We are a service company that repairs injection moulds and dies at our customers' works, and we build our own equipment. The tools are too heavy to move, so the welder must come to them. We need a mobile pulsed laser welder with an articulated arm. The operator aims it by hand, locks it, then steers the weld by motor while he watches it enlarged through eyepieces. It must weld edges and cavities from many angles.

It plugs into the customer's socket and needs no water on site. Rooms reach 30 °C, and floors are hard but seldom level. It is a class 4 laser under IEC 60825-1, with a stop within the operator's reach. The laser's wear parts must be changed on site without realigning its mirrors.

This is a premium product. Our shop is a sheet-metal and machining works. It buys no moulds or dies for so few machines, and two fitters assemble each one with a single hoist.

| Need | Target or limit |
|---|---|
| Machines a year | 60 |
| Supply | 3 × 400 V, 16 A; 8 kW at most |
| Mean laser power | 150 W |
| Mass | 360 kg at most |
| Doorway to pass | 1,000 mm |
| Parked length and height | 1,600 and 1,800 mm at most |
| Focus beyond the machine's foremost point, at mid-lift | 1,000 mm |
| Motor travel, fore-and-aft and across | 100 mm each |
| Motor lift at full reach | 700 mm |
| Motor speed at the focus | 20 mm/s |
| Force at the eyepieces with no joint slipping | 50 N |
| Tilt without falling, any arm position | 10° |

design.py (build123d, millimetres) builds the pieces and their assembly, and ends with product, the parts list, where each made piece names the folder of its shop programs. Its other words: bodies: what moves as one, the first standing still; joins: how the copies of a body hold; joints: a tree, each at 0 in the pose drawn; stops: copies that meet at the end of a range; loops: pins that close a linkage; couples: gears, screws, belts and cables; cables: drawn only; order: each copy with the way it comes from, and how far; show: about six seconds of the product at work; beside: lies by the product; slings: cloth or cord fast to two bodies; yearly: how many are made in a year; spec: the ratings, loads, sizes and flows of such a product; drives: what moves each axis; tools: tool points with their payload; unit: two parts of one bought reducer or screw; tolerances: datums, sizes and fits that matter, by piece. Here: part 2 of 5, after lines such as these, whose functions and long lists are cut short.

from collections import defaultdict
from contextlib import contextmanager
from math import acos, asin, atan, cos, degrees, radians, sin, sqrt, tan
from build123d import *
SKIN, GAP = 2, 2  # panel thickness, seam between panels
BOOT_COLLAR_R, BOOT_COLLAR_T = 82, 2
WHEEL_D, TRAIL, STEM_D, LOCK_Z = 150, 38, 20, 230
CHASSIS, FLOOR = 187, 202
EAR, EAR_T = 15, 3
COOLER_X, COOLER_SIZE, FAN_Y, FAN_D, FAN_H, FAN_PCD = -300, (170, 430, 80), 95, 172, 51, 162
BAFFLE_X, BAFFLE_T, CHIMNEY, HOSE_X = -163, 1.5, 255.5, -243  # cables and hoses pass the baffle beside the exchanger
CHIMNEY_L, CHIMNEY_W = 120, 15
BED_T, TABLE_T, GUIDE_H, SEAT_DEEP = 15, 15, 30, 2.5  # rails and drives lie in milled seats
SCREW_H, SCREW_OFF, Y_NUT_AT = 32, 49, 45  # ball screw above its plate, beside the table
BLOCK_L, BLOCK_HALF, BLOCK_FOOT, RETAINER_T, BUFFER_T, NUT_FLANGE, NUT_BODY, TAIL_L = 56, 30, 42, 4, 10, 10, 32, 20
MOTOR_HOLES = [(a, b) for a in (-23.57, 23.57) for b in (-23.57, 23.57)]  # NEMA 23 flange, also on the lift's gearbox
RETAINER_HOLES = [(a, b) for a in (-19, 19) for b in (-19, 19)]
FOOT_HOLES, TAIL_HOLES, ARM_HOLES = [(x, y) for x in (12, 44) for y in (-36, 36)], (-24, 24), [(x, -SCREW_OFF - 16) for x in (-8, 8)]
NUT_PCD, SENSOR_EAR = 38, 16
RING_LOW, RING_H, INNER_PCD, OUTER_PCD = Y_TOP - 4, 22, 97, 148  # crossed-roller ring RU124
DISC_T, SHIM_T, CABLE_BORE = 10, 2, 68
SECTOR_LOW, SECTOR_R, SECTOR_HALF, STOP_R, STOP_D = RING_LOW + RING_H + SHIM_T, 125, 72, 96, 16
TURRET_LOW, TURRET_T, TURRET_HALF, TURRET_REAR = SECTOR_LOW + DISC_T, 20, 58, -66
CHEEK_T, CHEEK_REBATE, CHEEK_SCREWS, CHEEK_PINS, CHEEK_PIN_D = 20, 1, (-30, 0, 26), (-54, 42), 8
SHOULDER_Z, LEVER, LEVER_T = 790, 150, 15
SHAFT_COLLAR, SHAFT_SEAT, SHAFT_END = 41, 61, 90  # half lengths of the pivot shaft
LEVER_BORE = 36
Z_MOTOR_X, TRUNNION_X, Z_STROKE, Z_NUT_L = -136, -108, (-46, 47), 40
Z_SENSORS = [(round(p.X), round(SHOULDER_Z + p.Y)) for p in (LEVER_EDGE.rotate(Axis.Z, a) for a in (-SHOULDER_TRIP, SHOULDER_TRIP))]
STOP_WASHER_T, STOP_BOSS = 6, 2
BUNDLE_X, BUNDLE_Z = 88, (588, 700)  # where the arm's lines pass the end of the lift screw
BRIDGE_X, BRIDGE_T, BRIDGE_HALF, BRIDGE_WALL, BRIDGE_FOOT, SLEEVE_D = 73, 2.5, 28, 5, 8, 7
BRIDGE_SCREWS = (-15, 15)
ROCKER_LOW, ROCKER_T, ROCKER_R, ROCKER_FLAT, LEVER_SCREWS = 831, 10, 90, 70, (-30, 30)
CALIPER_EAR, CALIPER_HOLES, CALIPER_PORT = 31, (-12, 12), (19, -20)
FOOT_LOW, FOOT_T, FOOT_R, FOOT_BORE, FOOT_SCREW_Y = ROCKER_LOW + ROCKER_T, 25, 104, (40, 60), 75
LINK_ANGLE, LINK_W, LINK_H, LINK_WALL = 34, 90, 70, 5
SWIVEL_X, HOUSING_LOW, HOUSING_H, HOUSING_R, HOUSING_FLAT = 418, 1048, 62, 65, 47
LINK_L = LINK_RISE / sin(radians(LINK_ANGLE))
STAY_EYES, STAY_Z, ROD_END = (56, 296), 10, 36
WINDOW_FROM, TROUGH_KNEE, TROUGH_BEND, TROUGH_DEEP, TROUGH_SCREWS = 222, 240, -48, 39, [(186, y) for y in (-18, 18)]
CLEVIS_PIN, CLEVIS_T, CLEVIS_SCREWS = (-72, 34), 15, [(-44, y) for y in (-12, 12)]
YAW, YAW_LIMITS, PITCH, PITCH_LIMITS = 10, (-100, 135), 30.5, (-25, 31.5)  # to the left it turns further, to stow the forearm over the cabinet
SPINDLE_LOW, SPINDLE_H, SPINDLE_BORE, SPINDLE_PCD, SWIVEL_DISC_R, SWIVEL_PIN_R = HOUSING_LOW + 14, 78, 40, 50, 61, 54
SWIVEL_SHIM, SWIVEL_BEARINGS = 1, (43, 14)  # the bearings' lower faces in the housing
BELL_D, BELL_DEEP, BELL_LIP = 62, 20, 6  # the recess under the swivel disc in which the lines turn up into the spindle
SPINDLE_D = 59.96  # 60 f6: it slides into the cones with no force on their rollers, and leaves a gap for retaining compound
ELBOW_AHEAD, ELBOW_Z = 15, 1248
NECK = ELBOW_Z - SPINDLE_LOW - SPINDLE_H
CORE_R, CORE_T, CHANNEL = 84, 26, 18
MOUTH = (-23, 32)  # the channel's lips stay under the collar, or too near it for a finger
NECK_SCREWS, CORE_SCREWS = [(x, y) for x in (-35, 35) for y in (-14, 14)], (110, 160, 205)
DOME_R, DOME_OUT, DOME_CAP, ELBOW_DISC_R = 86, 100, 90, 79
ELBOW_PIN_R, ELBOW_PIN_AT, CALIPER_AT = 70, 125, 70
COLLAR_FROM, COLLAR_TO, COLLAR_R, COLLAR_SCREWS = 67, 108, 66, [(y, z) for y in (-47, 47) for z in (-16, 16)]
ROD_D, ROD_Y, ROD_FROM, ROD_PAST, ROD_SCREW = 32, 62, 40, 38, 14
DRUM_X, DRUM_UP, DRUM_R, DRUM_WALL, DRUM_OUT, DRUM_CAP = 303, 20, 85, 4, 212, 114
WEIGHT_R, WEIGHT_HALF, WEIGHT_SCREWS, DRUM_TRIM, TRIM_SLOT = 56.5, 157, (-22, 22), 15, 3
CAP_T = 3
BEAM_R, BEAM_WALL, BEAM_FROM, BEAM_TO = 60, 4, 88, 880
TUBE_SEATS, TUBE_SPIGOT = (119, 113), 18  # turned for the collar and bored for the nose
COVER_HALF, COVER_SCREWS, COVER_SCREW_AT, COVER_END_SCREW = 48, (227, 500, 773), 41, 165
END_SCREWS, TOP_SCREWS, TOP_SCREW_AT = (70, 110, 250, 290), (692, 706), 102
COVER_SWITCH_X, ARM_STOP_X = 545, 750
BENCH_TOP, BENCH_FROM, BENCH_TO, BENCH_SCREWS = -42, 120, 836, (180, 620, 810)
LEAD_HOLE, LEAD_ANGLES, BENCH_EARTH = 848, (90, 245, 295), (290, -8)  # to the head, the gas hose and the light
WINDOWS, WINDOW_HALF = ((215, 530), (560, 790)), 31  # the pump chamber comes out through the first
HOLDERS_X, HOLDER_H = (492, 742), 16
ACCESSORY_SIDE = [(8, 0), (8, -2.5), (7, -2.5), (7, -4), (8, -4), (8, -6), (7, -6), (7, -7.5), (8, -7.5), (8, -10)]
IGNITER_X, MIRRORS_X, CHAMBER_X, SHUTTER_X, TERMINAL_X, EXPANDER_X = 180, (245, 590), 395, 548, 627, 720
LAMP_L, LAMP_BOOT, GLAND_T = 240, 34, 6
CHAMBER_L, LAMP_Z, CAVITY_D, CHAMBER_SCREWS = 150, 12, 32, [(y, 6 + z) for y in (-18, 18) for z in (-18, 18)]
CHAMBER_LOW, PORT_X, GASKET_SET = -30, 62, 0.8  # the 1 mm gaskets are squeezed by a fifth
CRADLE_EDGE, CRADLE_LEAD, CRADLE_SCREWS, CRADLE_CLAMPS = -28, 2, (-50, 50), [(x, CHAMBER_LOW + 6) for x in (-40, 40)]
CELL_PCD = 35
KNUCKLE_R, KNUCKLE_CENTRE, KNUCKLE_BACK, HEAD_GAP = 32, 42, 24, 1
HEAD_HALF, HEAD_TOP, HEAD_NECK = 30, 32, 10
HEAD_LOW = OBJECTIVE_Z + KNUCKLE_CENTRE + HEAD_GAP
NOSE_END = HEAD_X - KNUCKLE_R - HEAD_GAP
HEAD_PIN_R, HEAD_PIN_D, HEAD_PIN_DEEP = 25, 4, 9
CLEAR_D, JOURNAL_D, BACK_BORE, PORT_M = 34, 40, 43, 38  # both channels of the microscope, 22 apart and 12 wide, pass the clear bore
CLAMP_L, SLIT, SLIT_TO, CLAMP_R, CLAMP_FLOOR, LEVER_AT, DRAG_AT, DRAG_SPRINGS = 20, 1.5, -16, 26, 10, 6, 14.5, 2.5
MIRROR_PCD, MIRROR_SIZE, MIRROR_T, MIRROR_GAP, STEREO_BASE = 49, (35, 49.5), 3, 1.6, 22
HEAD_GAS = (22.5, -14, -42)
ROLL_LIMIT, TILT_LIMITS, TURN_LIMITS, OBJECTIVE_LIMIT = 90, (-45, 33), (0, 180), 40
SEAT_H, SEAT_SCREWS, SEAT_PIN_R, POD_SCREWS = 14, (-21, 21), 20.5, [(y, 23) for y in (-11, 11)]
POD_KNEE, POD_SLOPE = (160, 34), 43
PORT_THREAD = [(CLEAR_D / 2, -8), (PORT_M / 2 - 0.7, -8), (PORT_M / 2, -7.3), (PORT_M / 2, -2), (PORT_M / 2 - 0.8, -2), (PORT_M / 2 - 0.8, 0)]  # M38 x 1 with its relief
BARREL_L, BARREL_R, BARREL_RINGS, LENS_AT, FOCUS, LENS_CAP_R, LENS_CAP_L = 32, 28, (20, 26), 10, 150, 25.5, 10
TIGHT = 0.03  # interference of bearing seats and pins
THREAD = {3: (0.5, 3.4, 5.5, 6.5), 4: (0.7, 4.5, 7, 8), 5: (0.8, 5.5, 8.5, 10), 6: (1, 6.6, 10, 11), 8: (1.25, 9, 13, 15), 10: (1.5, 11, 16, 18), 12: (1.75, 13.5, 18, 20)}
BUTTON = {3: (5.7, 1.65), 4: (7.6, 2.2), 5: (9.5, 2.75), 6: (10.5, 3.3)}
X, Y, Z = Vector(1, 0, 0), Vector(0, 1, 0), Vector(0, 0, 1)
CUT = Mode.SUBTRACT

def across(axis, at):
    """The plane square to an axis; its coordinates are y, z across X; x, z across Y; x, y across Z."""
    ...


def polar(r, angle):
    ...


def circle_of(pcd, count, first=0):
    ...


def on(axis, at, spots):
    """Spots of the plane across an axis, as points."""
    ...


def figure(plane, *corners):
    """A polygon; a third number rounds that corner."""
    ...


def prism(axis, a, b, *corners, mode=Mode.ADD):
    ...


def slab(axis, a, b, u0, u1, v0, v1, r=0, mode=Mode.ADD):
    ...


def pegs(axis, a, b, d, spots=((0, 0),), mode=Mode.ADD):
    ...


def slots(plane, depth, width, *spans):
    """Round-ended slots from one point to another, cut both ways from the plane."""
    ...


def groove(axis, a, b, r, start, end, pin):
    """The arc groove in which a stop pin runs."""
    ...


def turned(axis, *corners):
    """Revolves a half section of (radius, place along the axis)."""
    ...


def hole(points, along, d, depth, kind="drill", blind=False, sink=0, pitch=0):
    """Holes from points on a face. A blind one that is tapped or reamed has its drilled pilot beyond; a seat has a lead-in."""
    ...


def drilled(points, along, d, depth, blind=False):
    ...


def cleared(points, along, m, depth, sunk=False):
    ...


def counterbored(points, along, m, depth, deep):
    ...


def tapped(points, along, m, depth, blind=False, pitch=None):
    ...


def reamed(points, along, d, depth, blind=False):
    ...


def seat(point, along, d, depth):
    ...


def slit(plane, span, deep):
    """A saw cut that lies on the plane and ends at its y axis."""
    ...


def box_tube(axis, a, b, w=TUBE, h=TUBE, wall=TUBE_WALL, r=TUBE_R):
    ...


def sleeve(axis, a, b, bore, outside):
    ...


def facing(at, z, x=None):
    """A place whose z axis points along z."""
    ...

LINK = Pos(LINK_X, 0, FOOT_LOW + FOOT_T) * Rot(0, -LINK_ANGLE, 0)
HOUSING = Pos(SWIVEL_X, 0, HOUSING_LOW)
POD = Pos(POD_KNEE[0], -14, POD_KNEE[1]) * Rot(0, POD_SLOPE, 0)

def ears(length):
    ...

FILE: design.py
def thrust_housing():
    """What every drive block has: the motor's pilot, room for the coupling, and the thrust bearing's seat."""
    slab(X, 0, BLOCK_L, -BLOCK_HALF, BLOCK_HALF, -SCREW_H, BLOCK_HALF)
    seat((0, 0, 0), X, 38.2, BLOCK_L - 20)
    seat((BLOCK_L, 0, 0), -X, 32 - TIGHT, 15.9)
    hole([(BLOCK_L, 0, 0)], -X, 26, 20, "flat")
    drilled([(19.5, 0, BLOCK_HALF)], -Z, 22, 16)  # to reach the coupling's screws
    tapped(on(X, 0, MOTOR_HOLES), X, 4, 9, True)
    tapped(on(X, BLOCK_L, RETAINER_HOLES), -X, 4, 9, True)


def make_drive_block():
    with BuildPart() as part:
        slab(X, 0, BLOCK_L, -BLOCK_FOOT, BLOCK_FOOT, -SCREW_H, 12 - SCREW_H)
        thrust_housing()
        cleared(on(Z, 12 - SCREW_H, FOOT_HOLES), -Z, 6, 12)
    return part.part


def make_trunnion_block():
    with BuildPart() as part:
        slab(X, 0, BLOCK_L, 1 - TURRET_HALF, TURRET_HALF - 1, -12, 12)
        thrust_housing()
        for side in (-1, 1):
            reamed([(TRUNNION_X - Z_MOTOR_X, side * (TURRET_HALF - 1), 0)], -side * Y, 12 - TIGHT, 20, True)
    return part.part


def make_retainer():
    with BuildPart() as part:
        slab(Z, 0, RETAINER_T, -26, 26, -26, 26, 5)
        pegs(Z, 0, RETAINER_T, 23, mode=CUT)
        cleared(on(Z, RETAINER_T, RETAINER_HOLES), -Z, 4, RETAINER_T)
    return part.part


def make_buffer():
    with BuildPart() as part:
        sleeve(Z, 0, BUFFER_T, 21, 29)
    return part.part


def make_nut_block():
    table = GUIDE_H + TABLE_T - SCREW_H
    with BuildPart() as part:
        prism(X, -NUT_BODY / 2, NUT_BODY / 2, (26, -23.5), (26, table + 12), (-SCREW_OFF - 28, table + 12), (-SCREW_OFF - 28, table), (-26, table, 8.5), (-26, -23.5))
        seat((-NUT_BODY / 2, 0, 0), X, 28.05, NUT_BODY)
        tapped(on(X, -NUT_BODY / 2, circle_of(NUT_PCD, 4, 45)), X, 5, 12, True)
        cleared(on(Z, table + 12, ARM_HOLES), -Z, 6, 12)
    return part.part


def make_tail_block():
    with BuildPart() as part:
        slab(X, 0, TAIL_L, -18, 18, -SCREW_H, 18)
        slab(X, 0, TAIL_L, -BLOCK_FOOT, BLOCK_FOOT, -SCREW_H, 12 - SCREW_H)
        seat((TAIL_L, 0, 0), -X, 25.98, TAIL_L - 4)
        drilled([(TAIL_L, 0, 0)], -X, 20, TAIL_L)
        cleared([(TAIL_L / 2, y, 12 - SCREW_H) for y in TAIL_HOLES], -Z, 6, 12)
    return part.part


def make_ring_shim():
    with BuildPart() as part:
        sleeve(Z, 0, SHIM_T, 80, 114)
        cleared(on(Z, SHIM_T, circle_of(INNER_PCD, 10)), -Z, 5, SHIM_T)
    return part.part


def make_brake_sector():
    with BuildPart() as part:
        with BuildSketch():
            Circle(SECTOR_R)
            Polygon((0, 0), *[polar(2 * SECTOR_R, 180 + a) for a in (-SECTOR_HALF, 0, SECTOR_HALF)], align=None, mode=Mode.INTERSECT)
            Circle(TURRET_HALF)
            Circle(CABLE_BORE / 2, mode=CUT)
        extrude(amount=DISC_T)
        cleared(on(Z, DISC_T, circle_of(INNER_PCD, 10)), -Z, 5, DISC_T)
    return part.part


def make_turret_plate():
    half = TURRET_HALF + CHEEK_REBATE
    with BuildPart() as part:
        slab(Z, 0, TURRET_T, TURRET_REAR, TURRET_HALF, -half, half)
        pegs(Z, 0, TURRET_T, CABLE_BORE, mode=CUT)
        cleared(on(Z, TURRET_T, circle_of(INNER_PCD, 10)), -Z, 5, TURRET_T)
        tapped([(TURRET_HALF, y, TURRET_T / 2) for y in BRIDGE_SCREWS], -X, 5, 10, True)
        for side in (-1, 1):
            tapped([(x, side * half, TURRET_T / 2) for x in CHEEK_SCREWS], -side * Y, 8, 13, True)
            reamed([(x, side * half, TURRET_T / 2) for x in CHEEK_PINS], -side * Y, CHEEK_PIN_D - TIGHT, 14, True)
    return part.part


def cheek(side):
    inner, outer, low = side * TURRET_HALF, side * (TURRET_HALF + CHEEK_T), TURRET_LOW - SHOULDER_Z
    with BuildPart() as part:
        prism(Y, inner, outer, (TURRET_REAR, low + 1), (52, low + 1), (52, low + 40), (39, 0), polar(39, 148), (TRUNNION_X - 22, 16 - LEVER, 20), (TRUNNION_X - 22, -16 - LEVER, 20), (TURRET_REAR, low + 40, 20))
        pegs(Y, inner, outer, 78)
        seat((0, outer, 0), -side * Y, 62 - TIGHT, TURRET_HALF + CHEEK_T - SHAFT_SEAT)
        pegs(Y, inner, outer, 54, mode=CUT)
        reamed([(TRUNNION_X, outer, -LEVER)], -side * Y, 14 - TIGHT, CHEEK_T)
        slab(Y, inner, inner + side * CHEEK_REBATE, TURRET_REAR - 10, TURRET_HALF, low, low + TURRET_T, mode=CUT)
        cleared([(x, outer, low + TURRET_T / 2) for x in CHEEK_SCREWS], -side * Y, 8, CHEEK_T)
        reamed([(x, outer, low + TURRET_T / 2) for x in CHEEK_PINS], -side * Y, CHEEK_PIN_D - TIGHT, CHEEK_T)  # reamed together with the turret plate; 3.5 kN each at the drive's 680 Nm
        tapped([(x, outer, z - SHOULDER_Z) for x, z in Z_SENSORS], -side * Y, 8, CHEEK_T, pitch=1)  # the lever switches fit either side
    return part.part


def make_right_cheek():
    return cheek(-1)


def make_left_cheek():
    return cheek(1)


def make_lever():
    top = ROCKER_LOW - SHOULDER_Z
    with BuildPart() as part:
        prism(Y, 0, LEVER_T, (-46, top), (46, top), (40, 0), (20, -LEVER), (-20, -LEVER), (-40, 0))
        pegs(Y, 0, LEVER_T, 40, [(0, -LEVER)])
        seat((0, 0, 0), Y, LEVER_BORE, LEVER_T)
        reamed([(0, 0, -LEVER)], Y, 14 - TIGHT, LEVER_T)
        tapped([(x, LEVER_T / 2, top) for x in LEVER_SCREWS], -Z, 8, 17, True)
    return part.part


def make_pivot_shaft():  # serves shoulder and elbow; M35 x 1.5 at both ends
    r, step = (35 + TIGHT) / 2, (LEVER_BORE + TIGHT) / 2
    half = [(20 + TIGHT, SHAFT_COLLAR - 2), (19.3, SHAFT_COLLAR), (step, SHAFT_COLLAR), (step, SHAFT_COLLAR + LEVER_T - 2), (r, SHAFT_COLLAR + LEVER_T), (r, SHAFT_SEAT + 13), (17.5, SHAFT_SEAT + 14), (17.5, SHAFT_END - 1.2), (16.3, SHAFT_END), (0, SHAFT_END)]
    with BuildPart() as part:
        turned(Y, *half, *[(r, -y) for r, y in half[::-1]])
    return part.part


def make_shaft_spacer():
    with BuildPart() as part:
        turned(Z, (17.6, 0), (22, 0), (22, SHAFT_SEAT - SHAFT_COLLAR - LEVER_T), (17.6, SHAFT_SEAT - SHAFT_COLLAR - LEVER_T))
    return part.part


def make_elbow_spacer():
    with BuildPart() as part:
        sleeve(Z, 0, SHAFT_SEAT - SHAFT_COLLAR, LEVER_BORE + 0.2, 44)
    return part.part


def make_stop_washer():  # its boss enters the nut, and the screw's head lies flush
    with BuildPart() as part:
        turned(Z, (0, 0), (9, 0), (9, STOP_BOSS), (15, STOP_BOSS), (15, STOP_WASHER_T - 0.5), (14.5, STOP_WASHER_T), (0, STOP_WASHER_T))
        cleared([(0, 0, STOP_WASHER_T)], -Z, 6, STOP_WASHER_T, True)
    return part.part


def make_cable_bridge():  # keeps the arm's lines off the turning lift screw and its nut; they slide under the bar at its top
    low, heel, foot, front = TURRET_LOW + 2, TURRET_LOW + TURRET_T, TURRET_HALF + BRIDGE_FOOT, BUNDLE_X - 2
    knee, neck, top, face = BUNDLE_Z[0] + 11, BUNDLE_Z[1] - 3, BUNDLE_Z[1] + 50, BRIDGE_X + BRIDGE_T
    back = [(BRIDGE_X - 14, neck + 22), (BRIDGE_X, neck - 1, 30), (BRIDGE_X, knee + 2.5, 33), (BRIDGE_X - 33, knee - 2)]
    with BuildPart() as part:
        for side in (-1, 1):
            prism(Y, side * BRIDGE_HALF, side * (BRIDGE_HALF + BRIDGE_WALL), (TURRET_HALF - 12, heel), (TURRET_HALF, heel), (TURRET_HALF, low), (foot, low), (front, heel, 20), (front, top, 5), (front - 11, top, 5), *back)
        prism(Y, -BRIDGE_HALF, BRIDGE_HALF, *back, (BRIDGE_X - 33, knee - 4.5, 1.5), (face, knee, 36), (face, neck, 32), (face - 14, neck + 23.5, 1.5))
        pegs(Y, -BRIDGE_HALF, BRIDGE_HALF, 8, [(front - 5, top - 8)])
        slab(X, TURRET_HALF, foot, -BRIDGE_HALF, BRIDGE_HALF, low, heel)
        hole([(TURRET_HALF, y, TURRET_LOW + TURRET_T / 2) for y in BRIDGE_SCREWS], X, SLEEVE_D, BRIDGE_FOOT, "seat")
    return part.part


def lever_screws():
    return [(x, side * (SHAFT_COLLAR + LEVER_T / 2)) for x in LEVER_SCREWS for side in (-1, 1)]


def make_rocker_disc():
    with BuildPart() as part:
        pegs(Z, 0, ROCKER_T, 2 * ROCKER_R)
        slab(Z, 0, ROCKER_T, -ROCKER_FLAT, ROCKER_FLAT, -ROCKER_R - 1, ROCKER_R + 1, mode=Mode.INTERSECT)  # the flats clear the boot ring at full tilt
        slots(Plane.XY, ROCKER_T, FOOT_BORE[1], ((FOOT_BORE[0], 0), (ROCKER_R, 0)))
        cleared(on(Z, ROCKER_T, lever_screws()), -Z, 8, ROCKER_T, True)
        tapped([(0, y, ROCKER_T) for y in (-FOOT_SCREW_Y, FOOT_SCREW_Y)], -Z, 10, ROCKER_T)
        tapped(on(Z, ROCKER_T, CLEVIS_SCREWS), -Z, 8, ROCKER_T)
    return part.part


# ---------------------------------------------------------------- Lower link and upper swivel


def make_foot():
    with BuildPart() as part:
        turned(Z, (0, 0), (BOOT_COLLAR_R, 0), (BOOT_COLLAR_R, BOOT_COLLAR_T + 0.3), (FOOT_R, BOOT_COLLAR_T + 0.3), (FOOT_R, FOOT_T - 2), (FOOT_R - 2, FOOT_T), (0, FOOT_T))
        pegs(Z, 0, FOOT_T, FOOT_BORE[1], [(FOOT_BORE[0], 0)], CUT)  # cable way
        counterbored([(0, y, FOOT_T) for y in (-FOOT_SCREW_Y, FOOT_SCREW_Y)], -Z, 10, FOOT_T, 10)
        cleared(on(Z, FOOT_T, CLEVIS_SCREWS), -Z, 8, FOOT_T)
    return part.part


def link_tube():
    """The link as sawn: level where it stands on the foot, upright where it meets the housing."""
    with BuildPart() as part:
        box_tube(X, -LINK_H, LINK_L + LINK_H, LINK_W, LINK_H, LINK_WALL, 10)
        split(bisect_by=Plane(Rot(0, LINK_ANGLE, 0)), keep=Keep.TOP)
        split(bisect_by=Plane(Pos(LINK_L, 0, 0) * Rot(0, LINK_ANGLE + 90, 0)), keep=Keep.BOTTOM)
    return part.part


def make_link():
    with BuildPart() as part:
        add(link_tube())
        slab(Z, -LINK_H / 2, 9 - LINK_H / 2, WINDOW_FROM, LINK_L + 20, -39, 39, 10, CUT)  # cable way
        tapped(on(Z, -LINK_H / 2, TROUGH_SCREWS), Z, 5, LINK_WALL)
        drilled([(x, -LINK_W / 2, STAY_Z) for x in STAY_EYES], Y, 11, LINK_WALL)
    return part.part


def make_swivel_housing():
    r, bore, rib = HOUSING_R, 41, (31, 43)
    with BuildPart() as part:
        turned(Z, (bore, 0), (r - 1, 0), (r, 1), (r, HOUSING_H - 1), (r - 1, HOUSING_H), (bore, HOUSING_H), (bore, rib[1]), (38.5, rib[1]), (38.5, rib[0]), (bore, rib[0]))
        seat((0, 0, 0), Z, 85 - TIGHT, rib[0])  # both seats are bored after welding
        seat((0, 0, HOUSING_H), -Z, 85 - TIGHT, HOUSING_H - rib[1])
        slab(Z, 0, HOUSING_H, -r, -HOUSING_FLAT, -r, r, mode=CUT)
        slab(Z, 0, HOUSING_H, SWIVEL_DISC_R + 2, r, -r, r, mode=CUT)
        prism(X, SWIVEL_DISC_R - 15, r, (-27, -1), (27, -1), (27, 12, 6.5), (-27, 12, 6.5), mode=CUT)  # for the caliper's jaw
        tapped([(SWIVEL_DISC_R + 2, y, CALIPER_EAR - 1 - DISC_T / 2) for y in CALIPER_HOLES], -X, 6, 12, True)
        reamed([(SWIVEL_PIN_R, 0, HOUSING_H)], -Z, 10 - TIGHT, 19, True)
    return part.part


def make_trough():
    """Covers the cables from the link's underside to the spindle; drawn about the swivel's axis, under the housing."""
    under = lambda s, off=0: tuple((HOUSING.inverse() * LINK * Pos(s, 0, -LINK_H / 2 - off)).position)[::2]
    top, low, end = -DISC_T - 3, -TROUGH_DEEP, LINK_L - LINK_H / 2 * tan(radians(LINK_ANGLE))
    front, brim = 22, BELL_D / 2 + BELL_LIP
    with BuildPart() as part:
        prism(Y, -38, 38, under(172), under(172, 5), under(206, 5), under(TROUGH_KNEE, 11), (TROUGH_BEND, low, 20), (14, low, 12), (25, top - 2), (25, top), (-32, top), under(end))
        prism(Y, -35, 35, under(216, -2), under(216, 3), under(TROUGH_KNEE, 8), (TROUGH_BEND + 1, low + 3, 17), (13, low + 3, 9), (front, top - 1), (front, top + 2), (-60, top + 2), mode=CUT)
        prism(Z, top - 2, top, (front, -38), (brim, -38, 10), (brim, 38, 10), (front, 38))  # shuts the front of the disc's bell
        cleared([(HOUSING.inverse() * LINK * Pos(x, y, -LINK_H / 2)).position for x, y in TROUGH_SCREWS], -Plane(LINK).z_dir, 5, 5)
        pegs(X, 5, 30, 7, [(-29, low + 9)], CUT)  # the brake line
    return part.part


def make_stay():  # M8 at both ends
    half = (STAY_EYES[1] - STAY_EYES[0]) / 2 - ROD_END
    side = [(7, half - 24), (5, half - 20), (5, half - 8), (4, half - 8), (4, half + 13), (3.2, half + 14), (0, half + 14)]
    with BuildPart() as part:
        turned(X, *side, *[(r, -x) for r, x in side[::-1]])
    return part.part


def make_clevis():
    x, z = CLEVIS_PIN
    with BuildPart() as part:
        prism(Y, -22, 22, (x - 9, 0), (x + 37, 0), (x + 37, CLEVIS_T), (x + 15, CLEVIS_T, 6.5), (x + 13, z + 6), (x + 1, z + 16), (x - 15, z + 6))
        slab(X, x - 20, x + 20, -6.5, 6.5, 21, 60, mode=CUT)
        cleared(on(Z, CLEVIS_T, CLEVIS_SCREWS), -Z, 8, CLEVIS_T)
        cleared([(x, -22, z)], Y, 8, 16)
        tapped([(x, 22, z)], -Y, 8, 16)
    return part.part


def make_spindle():
    r, flange = HOUSING_R, HOUSING_LOW + HOUSING_H + 1 - SPINDLE_LOW
    with BuildPart() as part:
        turned(Z, (SPINDLE_BORE / 2, SWIVEL_SHIM), (29.3, SWIVEL_SHIM), (SPINDLE_D / 2, SWIVEL_SHIM + 1), (SPINDLE_D / 2, flange - 3), (35, flange - 3), (35, flange), (r - 1, flange), (r, flange + 1), (r, flange + 9), (r - 7, flange + 16), (55, flange + 16),
               (55, SPINDLE_H - 1), (54, SPINDLE_H), (SPINDLE_BORE / 2 + 1, SPINDLE_H), (SPINDLE_BORE / 2, SPINDLE_H - 1))
        groove(Z, flange, flange + 5, SWIVEL_PIN_R, -YAW_LIMITS[1], -YAW_LIMITS[0], 10)
        counterbored(on(Z, flange - 3, NECK_SCREWS), Z, 6, SPINDLE_H - flange + 3, 13)
        tapped(on(Z, SWIVEL_SHIM, circle_of(SPINDLE_PCD, 6)), Z, 5, 13, True)
    return part.part


def make_swivel_shim():  # of laminated stock, peeled in steps of 0.025 until the bearings have their preload
    with BuildPart() as part:
        sleeve(Z, 0, SWIVEL_SHIM, SPINDLE_BORE + 0.5, 59)
        cleared(on(Z, SWIVEL_SHIM, circle_of(SPINDLE_PCD, 6)), -Z, 5, SWIVEL_SHIM)
    return part.part


def make_swivel_disc():  # its hub draws the two taper-roller bearings together as far as the shim lets it; the bell's round lip keeps the lines off the screws
    hub, bore = SPINDLE_LOW - HOUSING_LOW + 1 + DISC_T, SPINDLE_BORE / 2 - 1
    with BuildPart() as part:
        turned(Z, (BELL_D / 2, 0, BELL_LIP), (SWIVEL_DISC_R - 0.5, 0), (SWIVEL_DISC_R, 0.5), (SWIVEL_DISC_R, DISC_T), (35, DISC_T), (35, hub), (bore, hub, 1), (bore, BELL_DEEP, 1.5), (BELL_D / 2, BELL_DEEP, 1))
        cleared(on(Z, hub, circle_of(SPINDLE_PCD, 6)), -Z, 5, hub - BELL_DEEP)
    return part.part


# ---------------------------------------------------------------- Elbow and counterweight


def core_half(side):
    back, front = -ELBOW_AHEAD - 47, 47 - ELBOW_AHEAD
    with BuildPart() as part:
        with BuildSketch(across(Y, 0)) as outline:
            Circle(CORE_R)
            Polygon((back, -NECK), (front, -NECK), (front - 6, -70), (back + 14, -60), align=None)
            fillet([v for v in outline.vertices() if -NECK + 1 < v.Y < -50], 8.5)
        extrude(amount=CORE_T, dir=side * Y)
        duct = (-ELBOW_AHEAD - SPINDLE_BORE / 2, SPINDLE_BORE / 2 - ELBOW_AHEAD)
        prism(Y, 0, side * CHANNEL, (duct[0], -NECK - 1), (duct[1], -NECK - 1), (duct[1], -82, 20), (68, -14, 20), (90, MOUTH[0]), (90, MOUTH[1]), (38, 4, 20), (29, -14, 25), (duct[0], -56, 25), mode=CUT)  # cable way
        seat((0, side * CORE_T, 0), -side * Y, 40, CORE_T)
        tapped([(x - ELBOW_AHEAD, y, -NECK) for x, y in NECK_SCREWS if y * side > 0], Z, 6, 13, True)
        joints = [polar(52, a) for a in CORE_SCREWS]
        if side < 0:
            groove(Y, -CORE_T, 6 - CORE_T, ELBOW_PIN_R, *[ELBOW_PIN_AT + a for a in PITCH_LIMITS], 8)
            tapped(on(Y, 0, joints), -Y, 6, 16, True)
        else:
            first, last = CALIPER_AT + PITCH_LIMITS[0] - 25, CALIPER_AT + PITCH_LIMITS[1] + 25
            with BuildSketch(across(Y, CORE_T)) as relief:  # for the caliper's jaw
                Circle(CORE_R + 20)
                Circle(ELBOW_DISC_R - 16, mode=CUT)
                Polygon((0, 0), *[polar(3 * CORE_R, a) for a in (first, 90, last)], align=None, mode=Mode.INTERSECT)
                fillet(relief.vertices(), 8.5)
            extrude(amount=13, dir=-Y, mode=CUT)
            cleared(on(Y, CORE_T, joints), -Y, 6, CORE_T)
    return part.part


def make_right_core():
    return core_half(-1)


def make_left_core():
    return core_half(1)


def make_elbow_disc():
    with BuildPart() as part:
        sleeve(Y, 0, DISC_T, 41, 2 * ELBOW_DISC_R)
        cleared(on(Y, DISC_T, [polar(52, a) for a in CORE_SCREWS]), -Y, 6, DISC_T, True)
    return part.part


def dome_face(side):
    return CORE_T + 1 + DISC_T * (side > 0)


def dome(side):
    inner, r, cap = dome_face(side), DOME_R, DOME_CAP / 2 + 0.2
    section = [(26, inner), (r - 1, inner), (r, inner + 1), (r, 66, 30), (53, DOME_OUT), (cap, DOME_OUT), (cap, DOME_OUT - CAP_T), (32, DOME_OUT - CAP_T), (32, SHAFT_SEAT + 20), (31 - TIGHT / 2, SHAFT_SEAT + 19), (31 - TIGHT / 2, SHAFT_SEAT), (26, SHAFT_SEAT)]
    with BuildPart() as part:
        turned(Y, *[(c[0], side * c[1], *c[2:]) for c in section])
        pegs(X, COLLAR_FROM, r, 2 * COLLAR_R + 0.4, mode=CUT)
        tapped(on(X, COLLAR_FROM, [s for s in COLLAR_SCREWS if s[0] * side > 0]), -X, 6, 13, True)
        seat((-r, side * ROD_Y, 0), X, ROD_D + 0.12, r - ROD_FROM)
        cleared([(-ROD_FROM - ROD_SCREW, side * inner, 0)], side * Y, 8, ROD_Y - inner, True)
        tapped(on(Y, side * (DOME_OUT - CAP_T), circle_of(DOME_CAP - 13, 3, 0)), -side * Y, 3, 7, True)
        if side < 0:
            reamed(on(Y, -inner, [polar(ELBOW_PIN_R, ELBOW_PIN_AT)]), -Y, 8 - TIGHT, 14, True)
            x, z = polar(1, 120)
            drilled([(73 * x, -81, 73 * z)], (-x, 1, -z), 12, 7, True)
            slots(across(Z, r), 16, 14, ((18, -62), (50, -62)))
        else:
            radial = Plane((0, 0, 0), x_dir=Y, z_dir=Vector(*polar(1, CALIPER_AT)).rotate(Axis.X, 90))
            extrude(figure(radial.offset(ELBOW_DISC_R + 2), (0, -40), (DOME_OUT, -40), (DOME_OUT, 40), (0, 40)), amount=10, dir=radial.z_dir, mode=CUT)
            extrude(figure(radial.offset(ELBOW_DISC_R - 15), (0, -27), (inner + 12, -27, 6.5), (inner + 12, 27, 6.5), (0, 27)), amount=30, dir=radial.z_dir, mode=CUT)
            tapped([radial.from_local_coords((CORE_T + DISC_T / 2 + CALIPER_EAR, s, ELBOW_DISC_R + 2)) for s in CALIPER_HOLES], -radial.z_dir, 6, 12, True)
    return part.part


def make_right_dome():
    return dome(-1)


def make_left_dome():
    return dome(1)


def cap(d):
    with BuildPart() as part:
        pegs(Z, 0, CAP_T, d)
        cleared(on(Z, CAP_T, circle_of(d - 13, 3)), -Z, 3, CAP_T, True)
    return part.part


def make_dome_cap():
    return cap(DOME_CAP)


def make_drum_cap():
    return cap(DRUM_CAP)


def radial_places(x, r, angles):
    """Places round the beam axis, their z pointing outward."""
    return [facing((x, *polar(r, a)), (0, *polar(1, a)), X) for a in angles]


def radial_holes(kind, places, *sizes):
    for place in places:
        kind([place.position], -Plane(place).z_dir, *sizes)


def make_collar():
    r, socket = COLLAR_R, TUBE_SEATS[0] / 2 + 0.05
    with BuildPart() as part:
        turned(X, (42, COLLAR_FROM), (r - 0.5, COLLAR_FROM), (r, COLLAR_FROM + 0.5), (r, COLLAR_TO - 2), (r - 2, COLLAR_TO), (socket + 0.7, COLLAR_TO), (socket, COLLAR_TO - 0.7), (socket, BEAM_FROM), (42, BEAM_FROM))
        slab(X, COLLAR_FROM, CORE_R + 1, -39, 39, -53, 53, 10.5, CUT)  # clears the core
        slab(X, COLLAR_FROM, BEAM_FROM, -CHANNEL - 4, CHANNEL + 4, -51, 51, 10.5, CUT)  # the lines swing in this
        counterbored(on(X, BEAM_FROM, COLLAR_SCREWS), -X, 6, BEAM_FROM - COLLAR_FROM, 6.5)
        radial_holes(cleared, radial_places(BEAM_FROM + 10, r, END_SCREWS), 4, r - socket + 0.5, True)
    return part.part

def make_drum_rod():
    length, r = DRUM_X + ROD_PAST - ROD_FROM, ROD_D / 2
    with BuildPart() as part:
        turned(X, (0, 0), (r - 1, 0), (r, 1), (r, length - 1), (r - 1, length), (0, length))
        tapped([(length - ROD_SCREW, -r, 0)], Y, 8, ROD_D)
        slots(across(Z, -r), TRIM_SLOT, 8.4, ((ROD_PAST - DRUM_TRIM, 0), (ROD_PAST + DRUM_TRIM, 0)))  # for the drum's lever and stop screw
        slots(across(Z, r), 2, 10, ((length - 100, 0), (length - 60, 0)))
    return part.part


def make_weight():  # balances the forearm, and slides on the rods to trim it
    r, half = WEIGHT_R, WEIGHT_HALF
    with BuildPart() as part:
        pegs(Y, -half, half, 2 * r)
        hole([(r, y, -DRUM_UP) for y in (-ROD_Y, ROD_Y)], -X, ROD_D + 0.5, 2 * r, "flat")
        tapped([(0, y, -r) for y in (-ROD_Y, ROD_Y)], Z, 8, r - DRUM_UP - ROD_D / 2 + 2)
        for side in (-1, 1):
            tapped([(x, side * half, -DRUM_UP) for x in WEIGHT_SCREWS], -side * Y, 8, 15, True)
    return part.part


def make_drum_shell():
    with BuildPart() as part:
        sleeve(Y, -WEIGHT_HALF - 5, WEIGHT_HALF + 5, 2 * (DRUM_R - DRUM_WALL), 2 * DRUM_R)
        hole([(DRUM_R, y, -DRUM_UP) for y in (-ROD_Y, ROD_Y)], -X, ROD_D + 1, 16, "flat")
        cleared([(0, y, -DRUM_R) for y in (-ROD_Y, ROD_Y)], Z, 8, DRUM_WALL + 1)
    return part.part


def make_drum_end():
    r, spigot, depth, cap_r = DRUM_R, DRUM_R - DRUM_WALL - 0.75, DRUM_OUT - WEIGHT_HALF, DRUM_CAP / 2 + 0.2
    with BuildPart() as part:
        turned(Z, (12, 0), (spigot - 1, 0), (spigot, 1), (spigot, 5.1), (r - 0.7, 5.1), (r, 5.8), (r, 32), (66, depth), (cap_r, depth), (cap_r, depth - CAP_T), (47, depth - CAP_T), (47, 8), (12, 8))
        cleared([(x, DRUM_UP, 8) for x in WEIGHT_SCREWS], -Z, 8, 8)
        tapped(on(Z, depth - CAP_T, circle_of(DRUM_CAP - 13, 3, 90)), -Z, 3, 7, True)
    return part.part


# ---------------------------------------------------------------- Forearm


def cover_screws(r):
    return [place for x in COVER_SCREWS for place in radial_places(x, r, (-COVER_SCREW_AT, COVER_SCREW_AT))] + radial_places(COVER_END_SCREW, r, [0])


def top_screws():
    return [place for x in TOP_SCREWS for place in radial_places(x, BEAM_R, [TOP_SCREW_AT])]


def make_beam_tube():
    bore, outer, inner = BEAM_R - BEAM_WALL, TUBE_SEATS[0] / 2, TUBE_SEATS[1] / 2
    with BuildPart() as part:
        turned(X, (bore, BEAM_FROM), (outer - 0.5, BEAM_FROM), (outer, BEAM_FROM + 0.5), (outer, COLLAR_TO + 0.5), (BEAM_R, COLLAR_TO + 1), (BEAM_R, BEAM_TO),
               (inner + 0.5, BEAM_TO), (inner, BEAM_TO - 0.5), (inner, BEAM_TO - TUBE_SPIGOT - 1), (bore, BEAM_TO - TUBE_SPIGOT - 2))
        for start, end in WINDOWS:
            slab(Y, -BEAM_R, BEAM_R, start, end, -WINDOW_HALF, WINDOW_HALF, 12, CUT)
        radial_holes(tapped, cover_screws(BEAM_R) + [Rot(180, 0, 0) * p for p in cover_screws(BEAM_R)] + top_screws(), 4, BEAM_WALL + 0.5)
        for side in (-1, 1):
            tapped([(COVER_SWITCH_X, side * BEAM_R, 0)], -side * Y, 12, BEAM_WALL + 0.5, pitch=1)
        radial_holes(tapped, radial_places(BEAM_FROM + 10, BEAM_R, END_SCREWS), 4, BEAM_WALL + 0.5)
        radial_holes(cleared, radial_places(BEAM_TO - 9, BEAM_R, END_SCREWS), 4, BEAM_WALL + 0.5, True)
        cleared([(x, 0, -BEAM_R) for x in BENCH_SCREWS], Z, 5, BEAM_WALL + 0.5)
        radial_holes(drilled, radial_places(LEAD_HOLE, BEAM_R, LEAD_ANGLES), 12, BEAM_WALL + 1)
    return part.part


def cover_shell():
    with BuildSketch(across(X, COLLAR_TO + 1)) as section:
        Circle(BEAM_R + SKIN)
        Circle(BEAM_R, mode=CUT)
        Polygon((0, 0), *[polar(2 * BEAM_R, a) for a in (-COVER_HALF, 0, COVER_HALF)], align=None, mode=Mode.INTERSECT)
    extrude(section.sketch, amount=BEAM_TO - COLLAR_TO - 2)
    radial_holes(cleared, cover_screws(BEAM_R + SKIN), 4, SKIN + 0.5)


def make_side_cover():
    with BuildPart() as part:
        cover_shell()
    return part.part


def make_stop_cover():  # the far side's cover carries the welder's stop button
    with BuildPart() as part:
        cover_shell()
        drilled([(ARM_STOP_X, BEAM_R + SKIN, 0)], -Y, 16.2, SKIN + 1)
    return part.part


def bench_ears():
    return [(x, y) for x in (SHUTTER_X, TERMINAL_X) for y, _ in ears(30)] + [(x + s, 0) for x, length in ((IGNITER_X, 60), (EXPANDER_X, 110)) for s, _ in ears(length)]


def post_screws():
    return [(MIRRORS_X[0] + 17, y) for y in (-14, 14)] + [(MIRRORS_X[1] - 17, y) for y in (-14, 14)]


def make_bench():
    with BuildPart() as part:
        pegs(X, BENCH_FROM, BENCH_TO, 2 * (BEAM_R - BEAM_WALL))
        split(bisect_by=across(Z, BENCH_TOP), keep=Keep.BOTTOM)
        depth = BEAM_R - BEAM_WALL + BENCH_TOP
        tapped(on(Z, BENCH_TOP, [BENCH_EARTH] + [(x, 0) for x in BENCH_SCREWS]), -Z, 5, depth)
        tapped(on(Z, BENCH_TOP, post_screws() + bench_ears()), -Z, 4, depth)
        counterbored([(CHAMBER_X + x, 0, BENCH_TOP - depth) for x in CRADLE_SCREWS], Z, 5, depth, 6)
    return part.part


def make_accessory_rail():
    with BuildPart() as part:
        prism(X, BENCH_FROM, BENCH_TO - 10, *ACCESSORY_SIDE, *[(-y, z) for y, z in ACCESSORY_SIDE[::-1]])
        counterbored([(x, 0, -10) for x in BENCH_SCREWS], Z, 5, 10, 5)
        tapped([(x - 10, 0, -10) for x in HOLDERS_X], Z, 5, 10)
    return part.part


def make_holder():
    with BuildPart() as part:
        slab(X, -22, 22, -13, 13, -HOLDER_H, 4)
        slab(X, -22, 22, -8.15, 8.15, 0, 4, mode=CUT)
        cleared([(-10, 0, -HOLDER_H)], Z, 5, HOLDER_H)
        tapped([(11, 0, -HOLDER_H)], Z, 10, 8, True, pitch=1)
        tapped([(11, -13, -6)], Y, 5, 26)  # gas way
    return part.part


def make_mirror_post():
    with BuildPart() as part:
        slab(X, 0, 10, -24, 24, BENCH_TOP, 24, 3)
        slab(X, 10, 24, -24, 24, BENCH_TOP, BENCH_TOP + 8)
        slab(X, 0, 10, -24, 24, BENCH_TOP, BENCH_TOP + 8)
        drilled([(0, 0, 0)], X, 14, 10)
        tapped(on(X, 0, circle_of(CELL_PCD, 3, 90)), X, 4, 10)
        cleared([(17, y, BENCH_TOP + 8) for y in (-14, 14)], -Z, 4, 8)
    return part.part


def make_mirror_cell():  # rocks on an O-ring under three screws
    with BuildPart() as part:
        turned(Z, (8, -1), (12.1, -1), (12.1, 0), (22.5, 0), (23, 0.5), (23, 7.5), (22.5, 8), (13, 8), (12.55, 7.5), (12.55, 3), (8, 3))
        cleared(on(Z, 8, circle_of(CELL_PCD, 3)), -Z, 4, 8)
    return part.part


def make_cradle():  # the pump chamber slides in between its two shoulders and is screwed to its lip
    half, inner = CHAMBER_L / 2 + 8, CHAMBER_L / 2 + 0.1
    with BuildPart() as part:
        prism(X, -half, half, (CRADLE_EDGE, BENCH_TOP), (32, BENCH_TOP), (32, CHAMBER_LOW + 13), (24, CHAMBER_LOW + 13), (24, CHAMBER_LOW), (CRADLE_EDGE + CRADLE_LEAD, CHAMBER_LOW), (CRADLE_EDGE, CHAMBER_LOW - CRADLE_LEAD))
        for side in (-1, 1):
            prism(Z, CHAMBER_LOW, CHAMBER_LOW + 6, *[(side * x, y) for x, y in ((inner, 10), (inner, -18), (inner + 3, -24), (half, -24), (half, 10))])
        tapped([(x, 0, CHAMBER_LOW) for x in CRADLE_SCREWS], -Z, 5, CHAMBER_LOW - BENCH_TOP)
        tapped(on(Y, 32, CRADLE_CLAMPS), -Y, 5, 8)
    return part.part


def make_chamber():
    half = CHAMBER_L / 2
    with BuildPart() as part:
        slab(X, -half, half, -24, 24, CHAMBER_LOW, 30)
        hole([(-half, 0, LAMP_Z / 2)], X, CAVITY_D, CHAMBER_L, "flat")
        for side in (-1, 1):
            tapped(on(X, side * half, CHAMBER_SCREWS), -side * X, 4, 10, True)
            tapped([(side * PORT_X, side * 24, LAMP_Z / 2)], -side * Y, 12, 10, pitch=1.5)
        cleared(on(Y, -24, CRADLE_CLAMPS), Y, 5, 48)
    return part.part


def chamber_end(t):
    slab(Z, 0, t, -24, 24, -18, 30, 3)
    cleared(on(Z, t, CHAMBER_SCREWS), -Z, 4, t)


def make_chamber_gasket():
    with BuildPart() as part:
        chamber_end(1)
        pegs(Z, 0, 1, CAVITY_D - 3, [(0, LAMP_Z / 2)], CUT)
    return part.part


def make_end_plate():
    with BuildPart() as part:
        chamber_end(10)
        for z, d in ((0, 6.35), (LAMP_Z, 8)):
            hole([(0, z, 10)], -Z, d + 3.2, 2.5, "flat")
            drilled([(0, z, 10)], -Z, d + 0.15, 10)
    return part.part


def make_gland_plate():  # an insulator: over it and under the lamp's boot, 30 mm lie between electrode and screws
    with BuildPart() as part:
        chamber_end(GLAND_T)
        for z, d in ((0, 6.35), (LAMP_Z, 8)):
            drilled([(0, z, GLAND_T)], -Z, d + 0.45, GLAND_T)
    return part.part


# ---------------------------------------------------------------- Head


def slit_collar(place, side):
    """Makes the end of a joint's housing a clamp. The place's z runs into the housing and its x to the slit; the lever lies on this side, the drag screw on the other."""
    face = Plane(place)
    slit(Plane(place * facing((SLIT_TO, 0, CLAMP_L + SLIT), -Z, X)), (-KNUCKLE_R, KNUCKLE_R), KNUCKLE_R - SLIT_TO)
    slit(Plane(place * facing((0, side * SLIT / 2, CLAMP_L + SLIT / 2), -side * Y, -Z)), sorted(side * x for x in (JOURNAL_D / 2 - 1, KNUCKLE_R + 1)), CLAMP_L + 1)
    for m, room, z, s in ((5, 10, LEVER_AT, side), (4, 9.5, DRAG_AT, -side)):
        outside, floor, jaw = (face.from_local_coords((CLAMP_R, s * y, z)) for y in (KNUCKLE_R, CLAMP_FLOOR, -SLIT / 2))
        hole([outside], -s * face.y_dir, room, KNUCKLE_R - CLAMP_FLOOR, "flat")
        drilled([floor], -s * face.y_dir, THREAD[m][1], CLAMP_FLOOR + SLIT / 2, True)
        tapped([jaw], -s * face.y_dir, m, 2 * m + 0.5, True)


def pivot_port(point, along, depth):
    """M38 x 1, for a pivot or the lens barrel."""
    hole([point], along, PORT_M - 1, depth, "flat")
    tapped([point], along, PORT_M, 9, pitch=1)


NOSE_CLAMP = facing((NOSE_END, 0, 0), -X, -Z)
LEVER_SIDES = {"Nose": 1, "Tilt knuckle": -1, "Turn knuckle": -1, "Lens knuckle": -1}


def make_nose():
    spigot, end, r, bore = TUBE_SEATS[1] / 2 - 0.075, NOSE_END, KNUCKLE_R, JOURNAL_D / 2
    with BuildPart() as part:
        turned(X, (47, BEAM_TO - TUBE_SPIGOT), (spigot - 1, BEAM_TO - TUBE_SPIGOT), (spigot, BEAM_TO - TUBE_SPIGOT + 1), (spigot, BEAM_TO), (BEAM_R + 2.5, BEAM_TO), (BEAM_R + 2.5, BEAM_TO + 7), (BEAM_R, BEAM_TO + 10),
               (r, BEAM_TO + 26), (r, end - 0.5), (r - 0.5, end), (bore + 0.5, end), (bore, end - 0.5), (bore, end - CLAMP_L), (BACK_BORE / 2, end - CLAMP_L), (BACK_BORE / 2, BEAM_TO + 14), (47, BEAM_TO))
        groove(X, end - 3, end, HEAD_PIN_R, 90 - ROLL_LIMIT, 90 + ROLL_LIMIT, HEAD_PIN_D)
        radial_holes(tapped, radial_places(BEAM_TO - 9, spigot, END_SCREWS), 4, spigot - 46.5)
        slit_collar(NOSE_CLAMP, LEVER_SIDES["Nose"])
    return part.part


def knuckle(name, start, end):
    """The turning half of a head joint, with the next joint's port on its flat. The stop groove runs from start to end."""
    length, r = KNUCKLE_CENTRE + KNUCKLE_BACK, KNUCKLE_R
    with BuildPart() as part:
        pegs(Z, 0, length, 2 * r)
        slab(Z, 0, length, -r, 0, -r, r)
        seat((0, 0, length), -Z, BACK_BORE, length - CLAMP_L)
        seat((0, 0, 0), Z, JOURNAL_D, CLAMP_L + 1)
        groove(Z, 0, 3, HEAD_PIN_R, start, end, HEAD_PIN_D)
        pivot_port((-r, 0, KNUCKLE_CENTRE), X, r - 10)
        reamed([(-r, HEAD_PIN_R, KNUCKLE_CENTRE)], X, HEAD_PIN_D - TIGHT, HEAD_PIN_DEEP, True)
        tapped(on(Z, length, circle_of(MIRROR_PCD, 3)), -Z, 3, 7, True)
        drilled([(-18, r, length - 10)], -Y, 5, 4, True)
        slit_collar(Location(), LEVER_SIDES[name])
    return part.part


def make_tilt_knuckle():
    return knuckle("Tilt knuckle", *[-90 - a for a in TILT_LIMITS[::-1]])


def make_turn_knuckle():
    return knuckle("Turn knuckle", *[90 + a for a in TURN_LIMITS])


def make_lens_knuckle():
    return knuckle("Lens knuckle", -90 - OBJECTIVE_LIMIT, -90 + OBJECTIVE_LIMIT)


def make_head_body():
    half, (gas_x, gas_y, gas_z) = HEAD_HALF, HEAD_GAS
    with BuildPart() as part:
        slab(Z, HEAD_LOW, HEAD_TOP, -half, half, -half, KNUCKLE_BACK)
        with BuildSketch(across(Z, HEAD_LOW)):  # a round neck, which the objective's lever passes at full tilt
            Circle(2 * half)
            Circle(half + 1, mode=CUT)
        extrude(amount=HEAD_NECK, mode=CUT)
        seat((0, KNUCKLE_BACK, 0), -Y, BACK_BORE, KNUCKLE_BACK + 19)
        pivot_port((0, -half, 0), Y, 12)
        hole([(0, 0, HEAD_LOW)], Z, CLEAR_D, HEAD_TOP - HEAD_LOW, "flat")
        pivot_port((0, 0, HEAD_LOW), Z, 12)
        hole([(0, 0, HEAD_TOP)], -Z, 36.2, 7.2, "flat")  # filter and viewing shutter
        reamed([(0, -half, -HEAD_PIN_R)], Y, HEAD_PIN_D - TIGHT, HEAD_PIN_DEEP, True)
        reamed([(HEAD_PIN_R, 0, HEAD_LOW)], Z, HEAD_PIN_D - TIGHT, HEAD_PIN_DEEP, True)
        tapped([(x, KNUCKLE_BACK, z) for x, z in circle_of(MIRROR_PCD, 3)], -Y, 3, 7, True)
        tapped([(x, 0, HEAD_TOP) for x in SEAT_SCREWS], -Z, 3, 7, True)
        tapped(on(X, half, POD_SCREWS), -X, 4, 6, True)
        tapped([(half, gas_y, gas_z)], -X, 10, 8, True, pitch=1)
        drilled([(gas_x, KNUCKLE_BACK, gas_z)], -Y, 4, KNUCKLE_BACK - gas_y, True)  # gas way
        tapped([(gas_x, KNUCKLE_BACK, gas_z)], -Y, 5, 6, True)
        drilled([(-half, 8, HEAD_TOP - 2.5)], X, 2.5, 18)  # the shutter's lead
    return part.part


def make_head_pivot():  # greased; M38 x 1, with two holes for a pin spanner
    r, neck, flange = JOURNAL_D / 2 - 0.02, HEAD_GAP + CLAMP_L, BACK_BORE / 2 - 0.2
    with BuildPart() as part:
        turned(Z, *PORT_THREAD, (r - 0.3, 0), (r, 0.5), (r, neck), (flange, neck), (flange, neck + 2.7), (flange - 0.3, neck + 3), (CLEAR_D / 2, neck + 3))
        drilled([(x, 0, neck + 3) for x in (-19, 19)], -Z, 2, 2, True)
    return part.part


def make_friction_ring():  # keeps dust out and the housing against the pivot's flange; squeezed from 1.2 to 1
    with BuildPart() as part:
        sleeve(Z, 0, 1.2, JOURNAL_D + 0.4, 45.4)
    return part.part


def make_mirror_gasket():  # squeezed from 2 to 1.6
    with BuildPart() as part:
        sleeve(Z, 0, 2, BACK_BORE + 0.4, 57)
        pegs(Z, 0, 2, 3.2, circle_of(MIRROR_PCD, 3), CUT)
    return part.part


MIRROR_PLANE = Plane((0, 0, -KNUCKLE_BACK - MIRROR_GAP), x_dir=Y, z_dir=(-1, 0, -1))


def mirror_holder(windows):
    """Its flange is the blue cap, and rocks on the gasket: the three screws tip the mirror by 5 mrad each way, which moves the spot 1.6 mm. The mirror's face passes through the crossing of the beams."""
    deep, pilot, step = KNUCKLE_BACK + MIRROR_GAP, BACK_BORE / 2 - 0.05, MIRROR_SIZE[1] / 2 + 0.2
    with BuildPart() as part:
        turned(Z, (0, -deep - 15), (19, -deep - 15), (19, -4), (pilot - 0.5, -4), (pilot, -3.5), (pilot, 0), (29, 0), (29, CAP_T - 0.5), (28.5, CAP_T), (0, CAP_T))
        extrude(figure(MIRROR_PLANE.offset(-MIRROR_T), (-20, -step), (20, -step), (20, 35), (-20, 35)), amount=35, dir=MIRROR_PLANE.z_dir, mode=CUT)
        cleared(on(Z, CAP_T, circle_of(MIRROR_PCD, 3, 90 * windows)), -Z, 3, CAP_T, True)
        if windows:  # one for each eye
            drilled([(19, 0, s * STEREO_BASE / 2 - deep) for s in (-1, 1)], -X, 16, 38)
    return part.part


def make_mirror_holder():
    return mirror_holder(False)


def make_dichroic_holder():
    return mirror_holder(True)


def make_lens_barrel():  # M38 x 1 outside, M42 x 1 inside
    end, r = BARREL_L, BARREL_R
    rings = [corner for z in BARREL_RINGS for corner in ((r, z), (r - 1, z), (r - 1, z + 1.5), (r, z + 1.5))]
    with BuildPart() as part:
        turned(Z, *PORT_THREAD, (24, 0), (24, 11), (r, 15), *rings, (r, end - 1), (r - 1, end), (21.5, end), (21, end - 0.5), (21, LENS_AT + 6), (20.05, LENS_AT + 6), (20.05, LENS_AT), (18, LENS_AT), (CLEAR_D / 2, LENS_AT - 4))
    return part.part


def make_lens_ring():  # M42 x 1, with two holes for a pin spanner
    with BuildPart() as part:
        turned(Z, (17.5, 0), (20.4, 0), (21, 0.6), (21, 6.4), (20.4, 7), (17.5, 7))
        drilled([(x, 0, 7) for x in (-18.9, 18.9)], -Z, 1.5, 2.5, True)
    return part.part


def make_lens_cap():  # knurled, M42 x 1; it comes off by hand with the protective glass, which an O-ring keeps in it
    r, end = LENS_CAP_R, LENS_CAP_L
    with BuildPart() as part:
        turned(Z, (18.35, -5.5), (20.4, -5.5), (21, -4.9), (21, -1.5), (20.2, -1.5), (20.2, 0), (r, 0), (r, end - 0.5), (r - 0.5, end), (23, end), (16.5, 1), (16.5, -1), (18.05, -1), (18.05, -5.2))
    return part.part


def make_microscope_seat():
    with BuildPart() as part:
        turned(Z, (CLEAR_D / 2, 0), (30, 0), (30, SEAT_H - 1), (29, SEAT_H), (25.5, SEAT_H), (25.05, SEAT_H - 0.5), (25.05, 5), (CLEAR_D / 2, 5))
        cleared([(x, 0, 5) for x in SEAT_SCREWS], -Z, 3, 5, True)
        tapped([(0, 30, 9.5)], -Y, 5, 5.5)
        reamed([(0, -SEAT_PIN_R, 5)], -Z, HEAD_PIN_D - TIGHT, 5)
    return part.part


def make_display_pod():
    with BuildPart() as part:
        prism(Z, 17, 29, (HEAD_HALF, -19), (POD_KNEE[0] + 6, -19), (POD_KNEE[0] + 6, 19), (HEAD_HALF, 19))
        prism(Y, -6.5, 6.5, (HEAD_HALF, 4), (POD_KNEE[0] - 10, 12), (POD_KNEE[0], 17), (HEAD_HALF, 17))  # rib
        extrude(figure(Plane(POD), (0, -34, 12), (132, -48, 34), (132, 48, 34), (0, 34, 12)), amount=20, dir=-Plane(POD).z_dir)
        extrude(figure(Plane(POD).offset(-3), (20, -32, 6), (126, -43, 30), (126, 43, 30), (20, 32, 6)), amount=20, dir=-Plane(POD).z_dir, mode=CUT)
        extrude(figure(Plane(POD), (36, -24), (86, -24), (86, 24), (36, 24)), amount=3, dir=-Plane(POD).z_dir, mode=CUT)
        for y, z in POD_SCREWS:
            slab(Z, 17, 29, HEAD_HALF + 5, POD_KNEE[0] - 40, y - 4.5, y + 4.5, mode=CUT)
        cleared(on(X, HEAD_HALF, POD_SCREWS), X, 4, 5)
    return part.part


# ---------------------------------------------------------------- Bought parts, by their catalogue sizes


def make_screw(standard, m, length):
    r, (_, _, head, _) = m / 2, THREAD[m]
    tip, top = [(0, -length), (r - min(0.12 * m, 0.6), -length), (r, min(0.12 * m, 0.6) - length)], {"ISO4762": m, "ISO7380": BUTTON.get(m, (0, 0))[1]}.get(standard, 0)
    with BuildPart() as part:
        if standard == "ISO4762":
            turned(Z, *tip, (r, 0), (head / 2, 0), (head / 2, 0.9 * m), (0.45 * head, m), (0, m))
        elif standard == "ISO7380":
            d = BUTTON[m][0]
            turned(Z, *tip, (r, 0), (d / 2, 0), (d / 2, 0.15 * top), (0.455 * d, 0.4 * top), (0.205 * d, top), (0, top))
        elif standard == "ISO10642":
            turned(Z, *tip, (r, -0.62 * m), (1.12 * m, 0), (0, 0))
        else:
            turned(Z, *tip, (r, 0), (0, 0))
        prism(Z, top - 0.4 * m, top, *circle_of(m * (0.9 if standard == "ISO4762" else 0.6), 6), mode=CUT)
    return part.part


def make_round(*section):
    with BuildPart() as part:
        turned(Z, *section)
    return part.part


def make_pin(d, length):
    return make_round((0, 0), (d / 2 - 0.3, 0), (d / 2, 0.3), (d / 2, length - 0.3), (d / 2 - 0.3, length), (0, length))


def make_ring(bore, outside, width):
    return make_round((bore / 2, 0), (outside / 2, 0), (outside / 2, width), (bore / 2, width))


def make_race(bore, outside, width):
    return make_round((bore / 2 + 0.3, 0), (outside / 2 - 0.3, 0), (outside / 2, 0.3), (outside / 2, width - 0.3), (outside / 2 - 0.3, width), (bore / 2 + 0.3, width), (bore / 2, width - 0.3), (bore / 2, 0.3))


def make_slot_grommet():
    with BuildPart() as part:
        for low, high, wide in ((-1, 0, CHIMNEY_W + 1.8), (0, BAFFLE_T, CHIMNEY_W + 0.1), (BAFFLE_T, BAFFLE_T + 1.5, CHIMNEY_W + 1.8)):
            with BuildSketch(across(Z, low)):
                SlotCenterToCenter(CHIMNEY_L, wide)
                SlotCenterToCenter(CHIMNEY_L, CHIMNEY_W - 1.6, mode=CUT)
            extrude(amount=high - low)
    return part.part


def make_o_ring(bore, cord):
    with BuildPart() as part:
        Torus((bore + cord) / 2, cord / 2)
    return part.part


def make_locknut(m, outside, width):
    with BuildPart() as part:
        turned(Z, (m / 2, 0), (outside / 2 - 0.07 * outside, 0), (outside / 2, 2), (outside / 2, width), (m / 2, width))
        pegs(Z, 0, width, outside / 10, circle_of(outside, 4), CUT)
    return part.part


def make_panel_nut(m):
    with BuildPart() as part:
        prism(Z, 0, 5, *circle_of(m + 9, 6))
        pegs(Z, 0, 5, m, mode=CUT)
    return part.part


def make_nut(m, flats, height):
    with BuildPart() as part:
        prism(Z, 0, height, *circle_of(flats / cos(radians(30)), 6))
        pegs(Z, 0, height, m, mode=CUT)
    return part.part


def make_fitting(m, *front):
    """A switch, socket or gland on a threaded barrel; the panel's face is at z = 0."""
    return make_round((front[-1][0], -26), (m / 2, -26), (m / 2, 0), *front)


def make_castor_top():
    top = LOCK_Z + 9 - CHASSIS
    with BuildPart() as part:
        turned(Z, (0, top), (STEM_D / 2 - 1, top), (STEM_D / 2, top - 1), (STEM_D / 2, 0), (24, 0), (24, -11), (10, -11), (10, -27), (14, -27), (14, -33), (0, -33))
        pegs(X, -STEM_D, STEM_D, 10, [(0, LOCK_Z - CHASSIS)], CUT)  # the lock's cam
    return part.part


def make_castor_pedal():
    with BuildPart() as part:
        pegs(X, -48, 2, 10 + TIGHT)
        prism(Y, -20, 20, (0, -7), (24, -13), (26, -9, 1), (0, 7, 1))
        for x in (6, 13, 20):
            pegs(Y, -18, 18, 4, [(x, 7 - x * 16 / 26)])
    return part.part


def make_castor_body():
    axle = WHEEL_D / 2 - CHASSIS
    with BuildPart() as part:
        pegs(Z, -36, -11.3, 54)
        prism(Y, -14, 14, (-27, -35), (27, -35), (TRAIL + 30, -77, 30), (TRAIL + 30, axle - 32, 30), (-27, axle - 32, 30))
        add(make_round((0, -11), (10.2, -11), (10.2, -26.8), (14.2, -26.8), (14.2, -33.2), (0, -33.2)), mode=CUT)
        pegs(Y, -14, 14, 14.2, [(TRAIL, axle)], CUT)
    return part.part


def make_castor_wheels():
    r = WHEEL_D / 2
    half = [(7, 14.3), (r, 14.3, 6), (r, 38, 6), (r - 13, 38), (r - 13, 35), (0, 35)]
    with BuildPart() as part:
        turned(Y, *half, *[(c[0], -c[1], *c[2:]) for c in half[::-1]])
    return part.part


def make_castor_hub():
    return make_round((0, 0), (WHEEL_D / 2 - 13, 0), (WHEEL_D / 2 - 13, 3), (WHEEL_D / 2 - 18, 5), (0, 6))


def make_unit(length, width, height, m, shape="box"):
    """An electrical or cooling unit on two ears."""
    with BuildPart() as part:
        slab(Z, 0, EAR_T, -length / 2 - EAR, length / 2 + EAR, -min(width / 2, 25), min(width / 2, 25), 3)
        if shape == "cans":
            slab(Z, 0, 8, -length / 2, length / 2, -width / 2, width / 2, 6)
            pegs(Z, 8, height - 10, 78, [(x, y) for x in (-123, -41, 41, 123) for y in (-41, 41)])
            for y in (-41, 41):
                slab(Z, height - 10, height, -length / 2, length / 2, y - 22, y + 22)
        elif shape == "pump":
            slab(Z, 0, 24, -length / 2, length / 2, -30, 30)
            pegs(X, -length / 2, length / 2 - 46, width, [(0, height - width / 2)])
            pegs(X, length / 2 - 46, length / 2, width - 18, [(0, height - width / 2)])
        elif shape == "cartridge":
            pegs(Z, 0, height - 40, width - 8)
            slab(Z, height - 40, height, -length / 2, length / 2, -width / 2, width / 2, 20)
        else:
            slab(Z, 0, height, -length / 2, length / 2, -width / 2, width / 2, 14 if shape == "tank" else 2)
        if shape == "tank":
            pegs(Z, height, height + 14, 60, [(45, 0)])
        if shape == "finned":
            for k in range(-3, 4):
                slab(Z, height - 8, height, 10 - length / 2, length / 2 - 10, (k - 0.25) * width / 9, (k + 0.25) * width / 9, mode=CUT)
        cleared(on(Z, EAR_T, ears(length)), -Z, m, EAR_T)
    return part.part


def fan_screws(y=0):
    return [(x, y + s) for x, s in circle_of(FAN_PCD, 2, 45)]
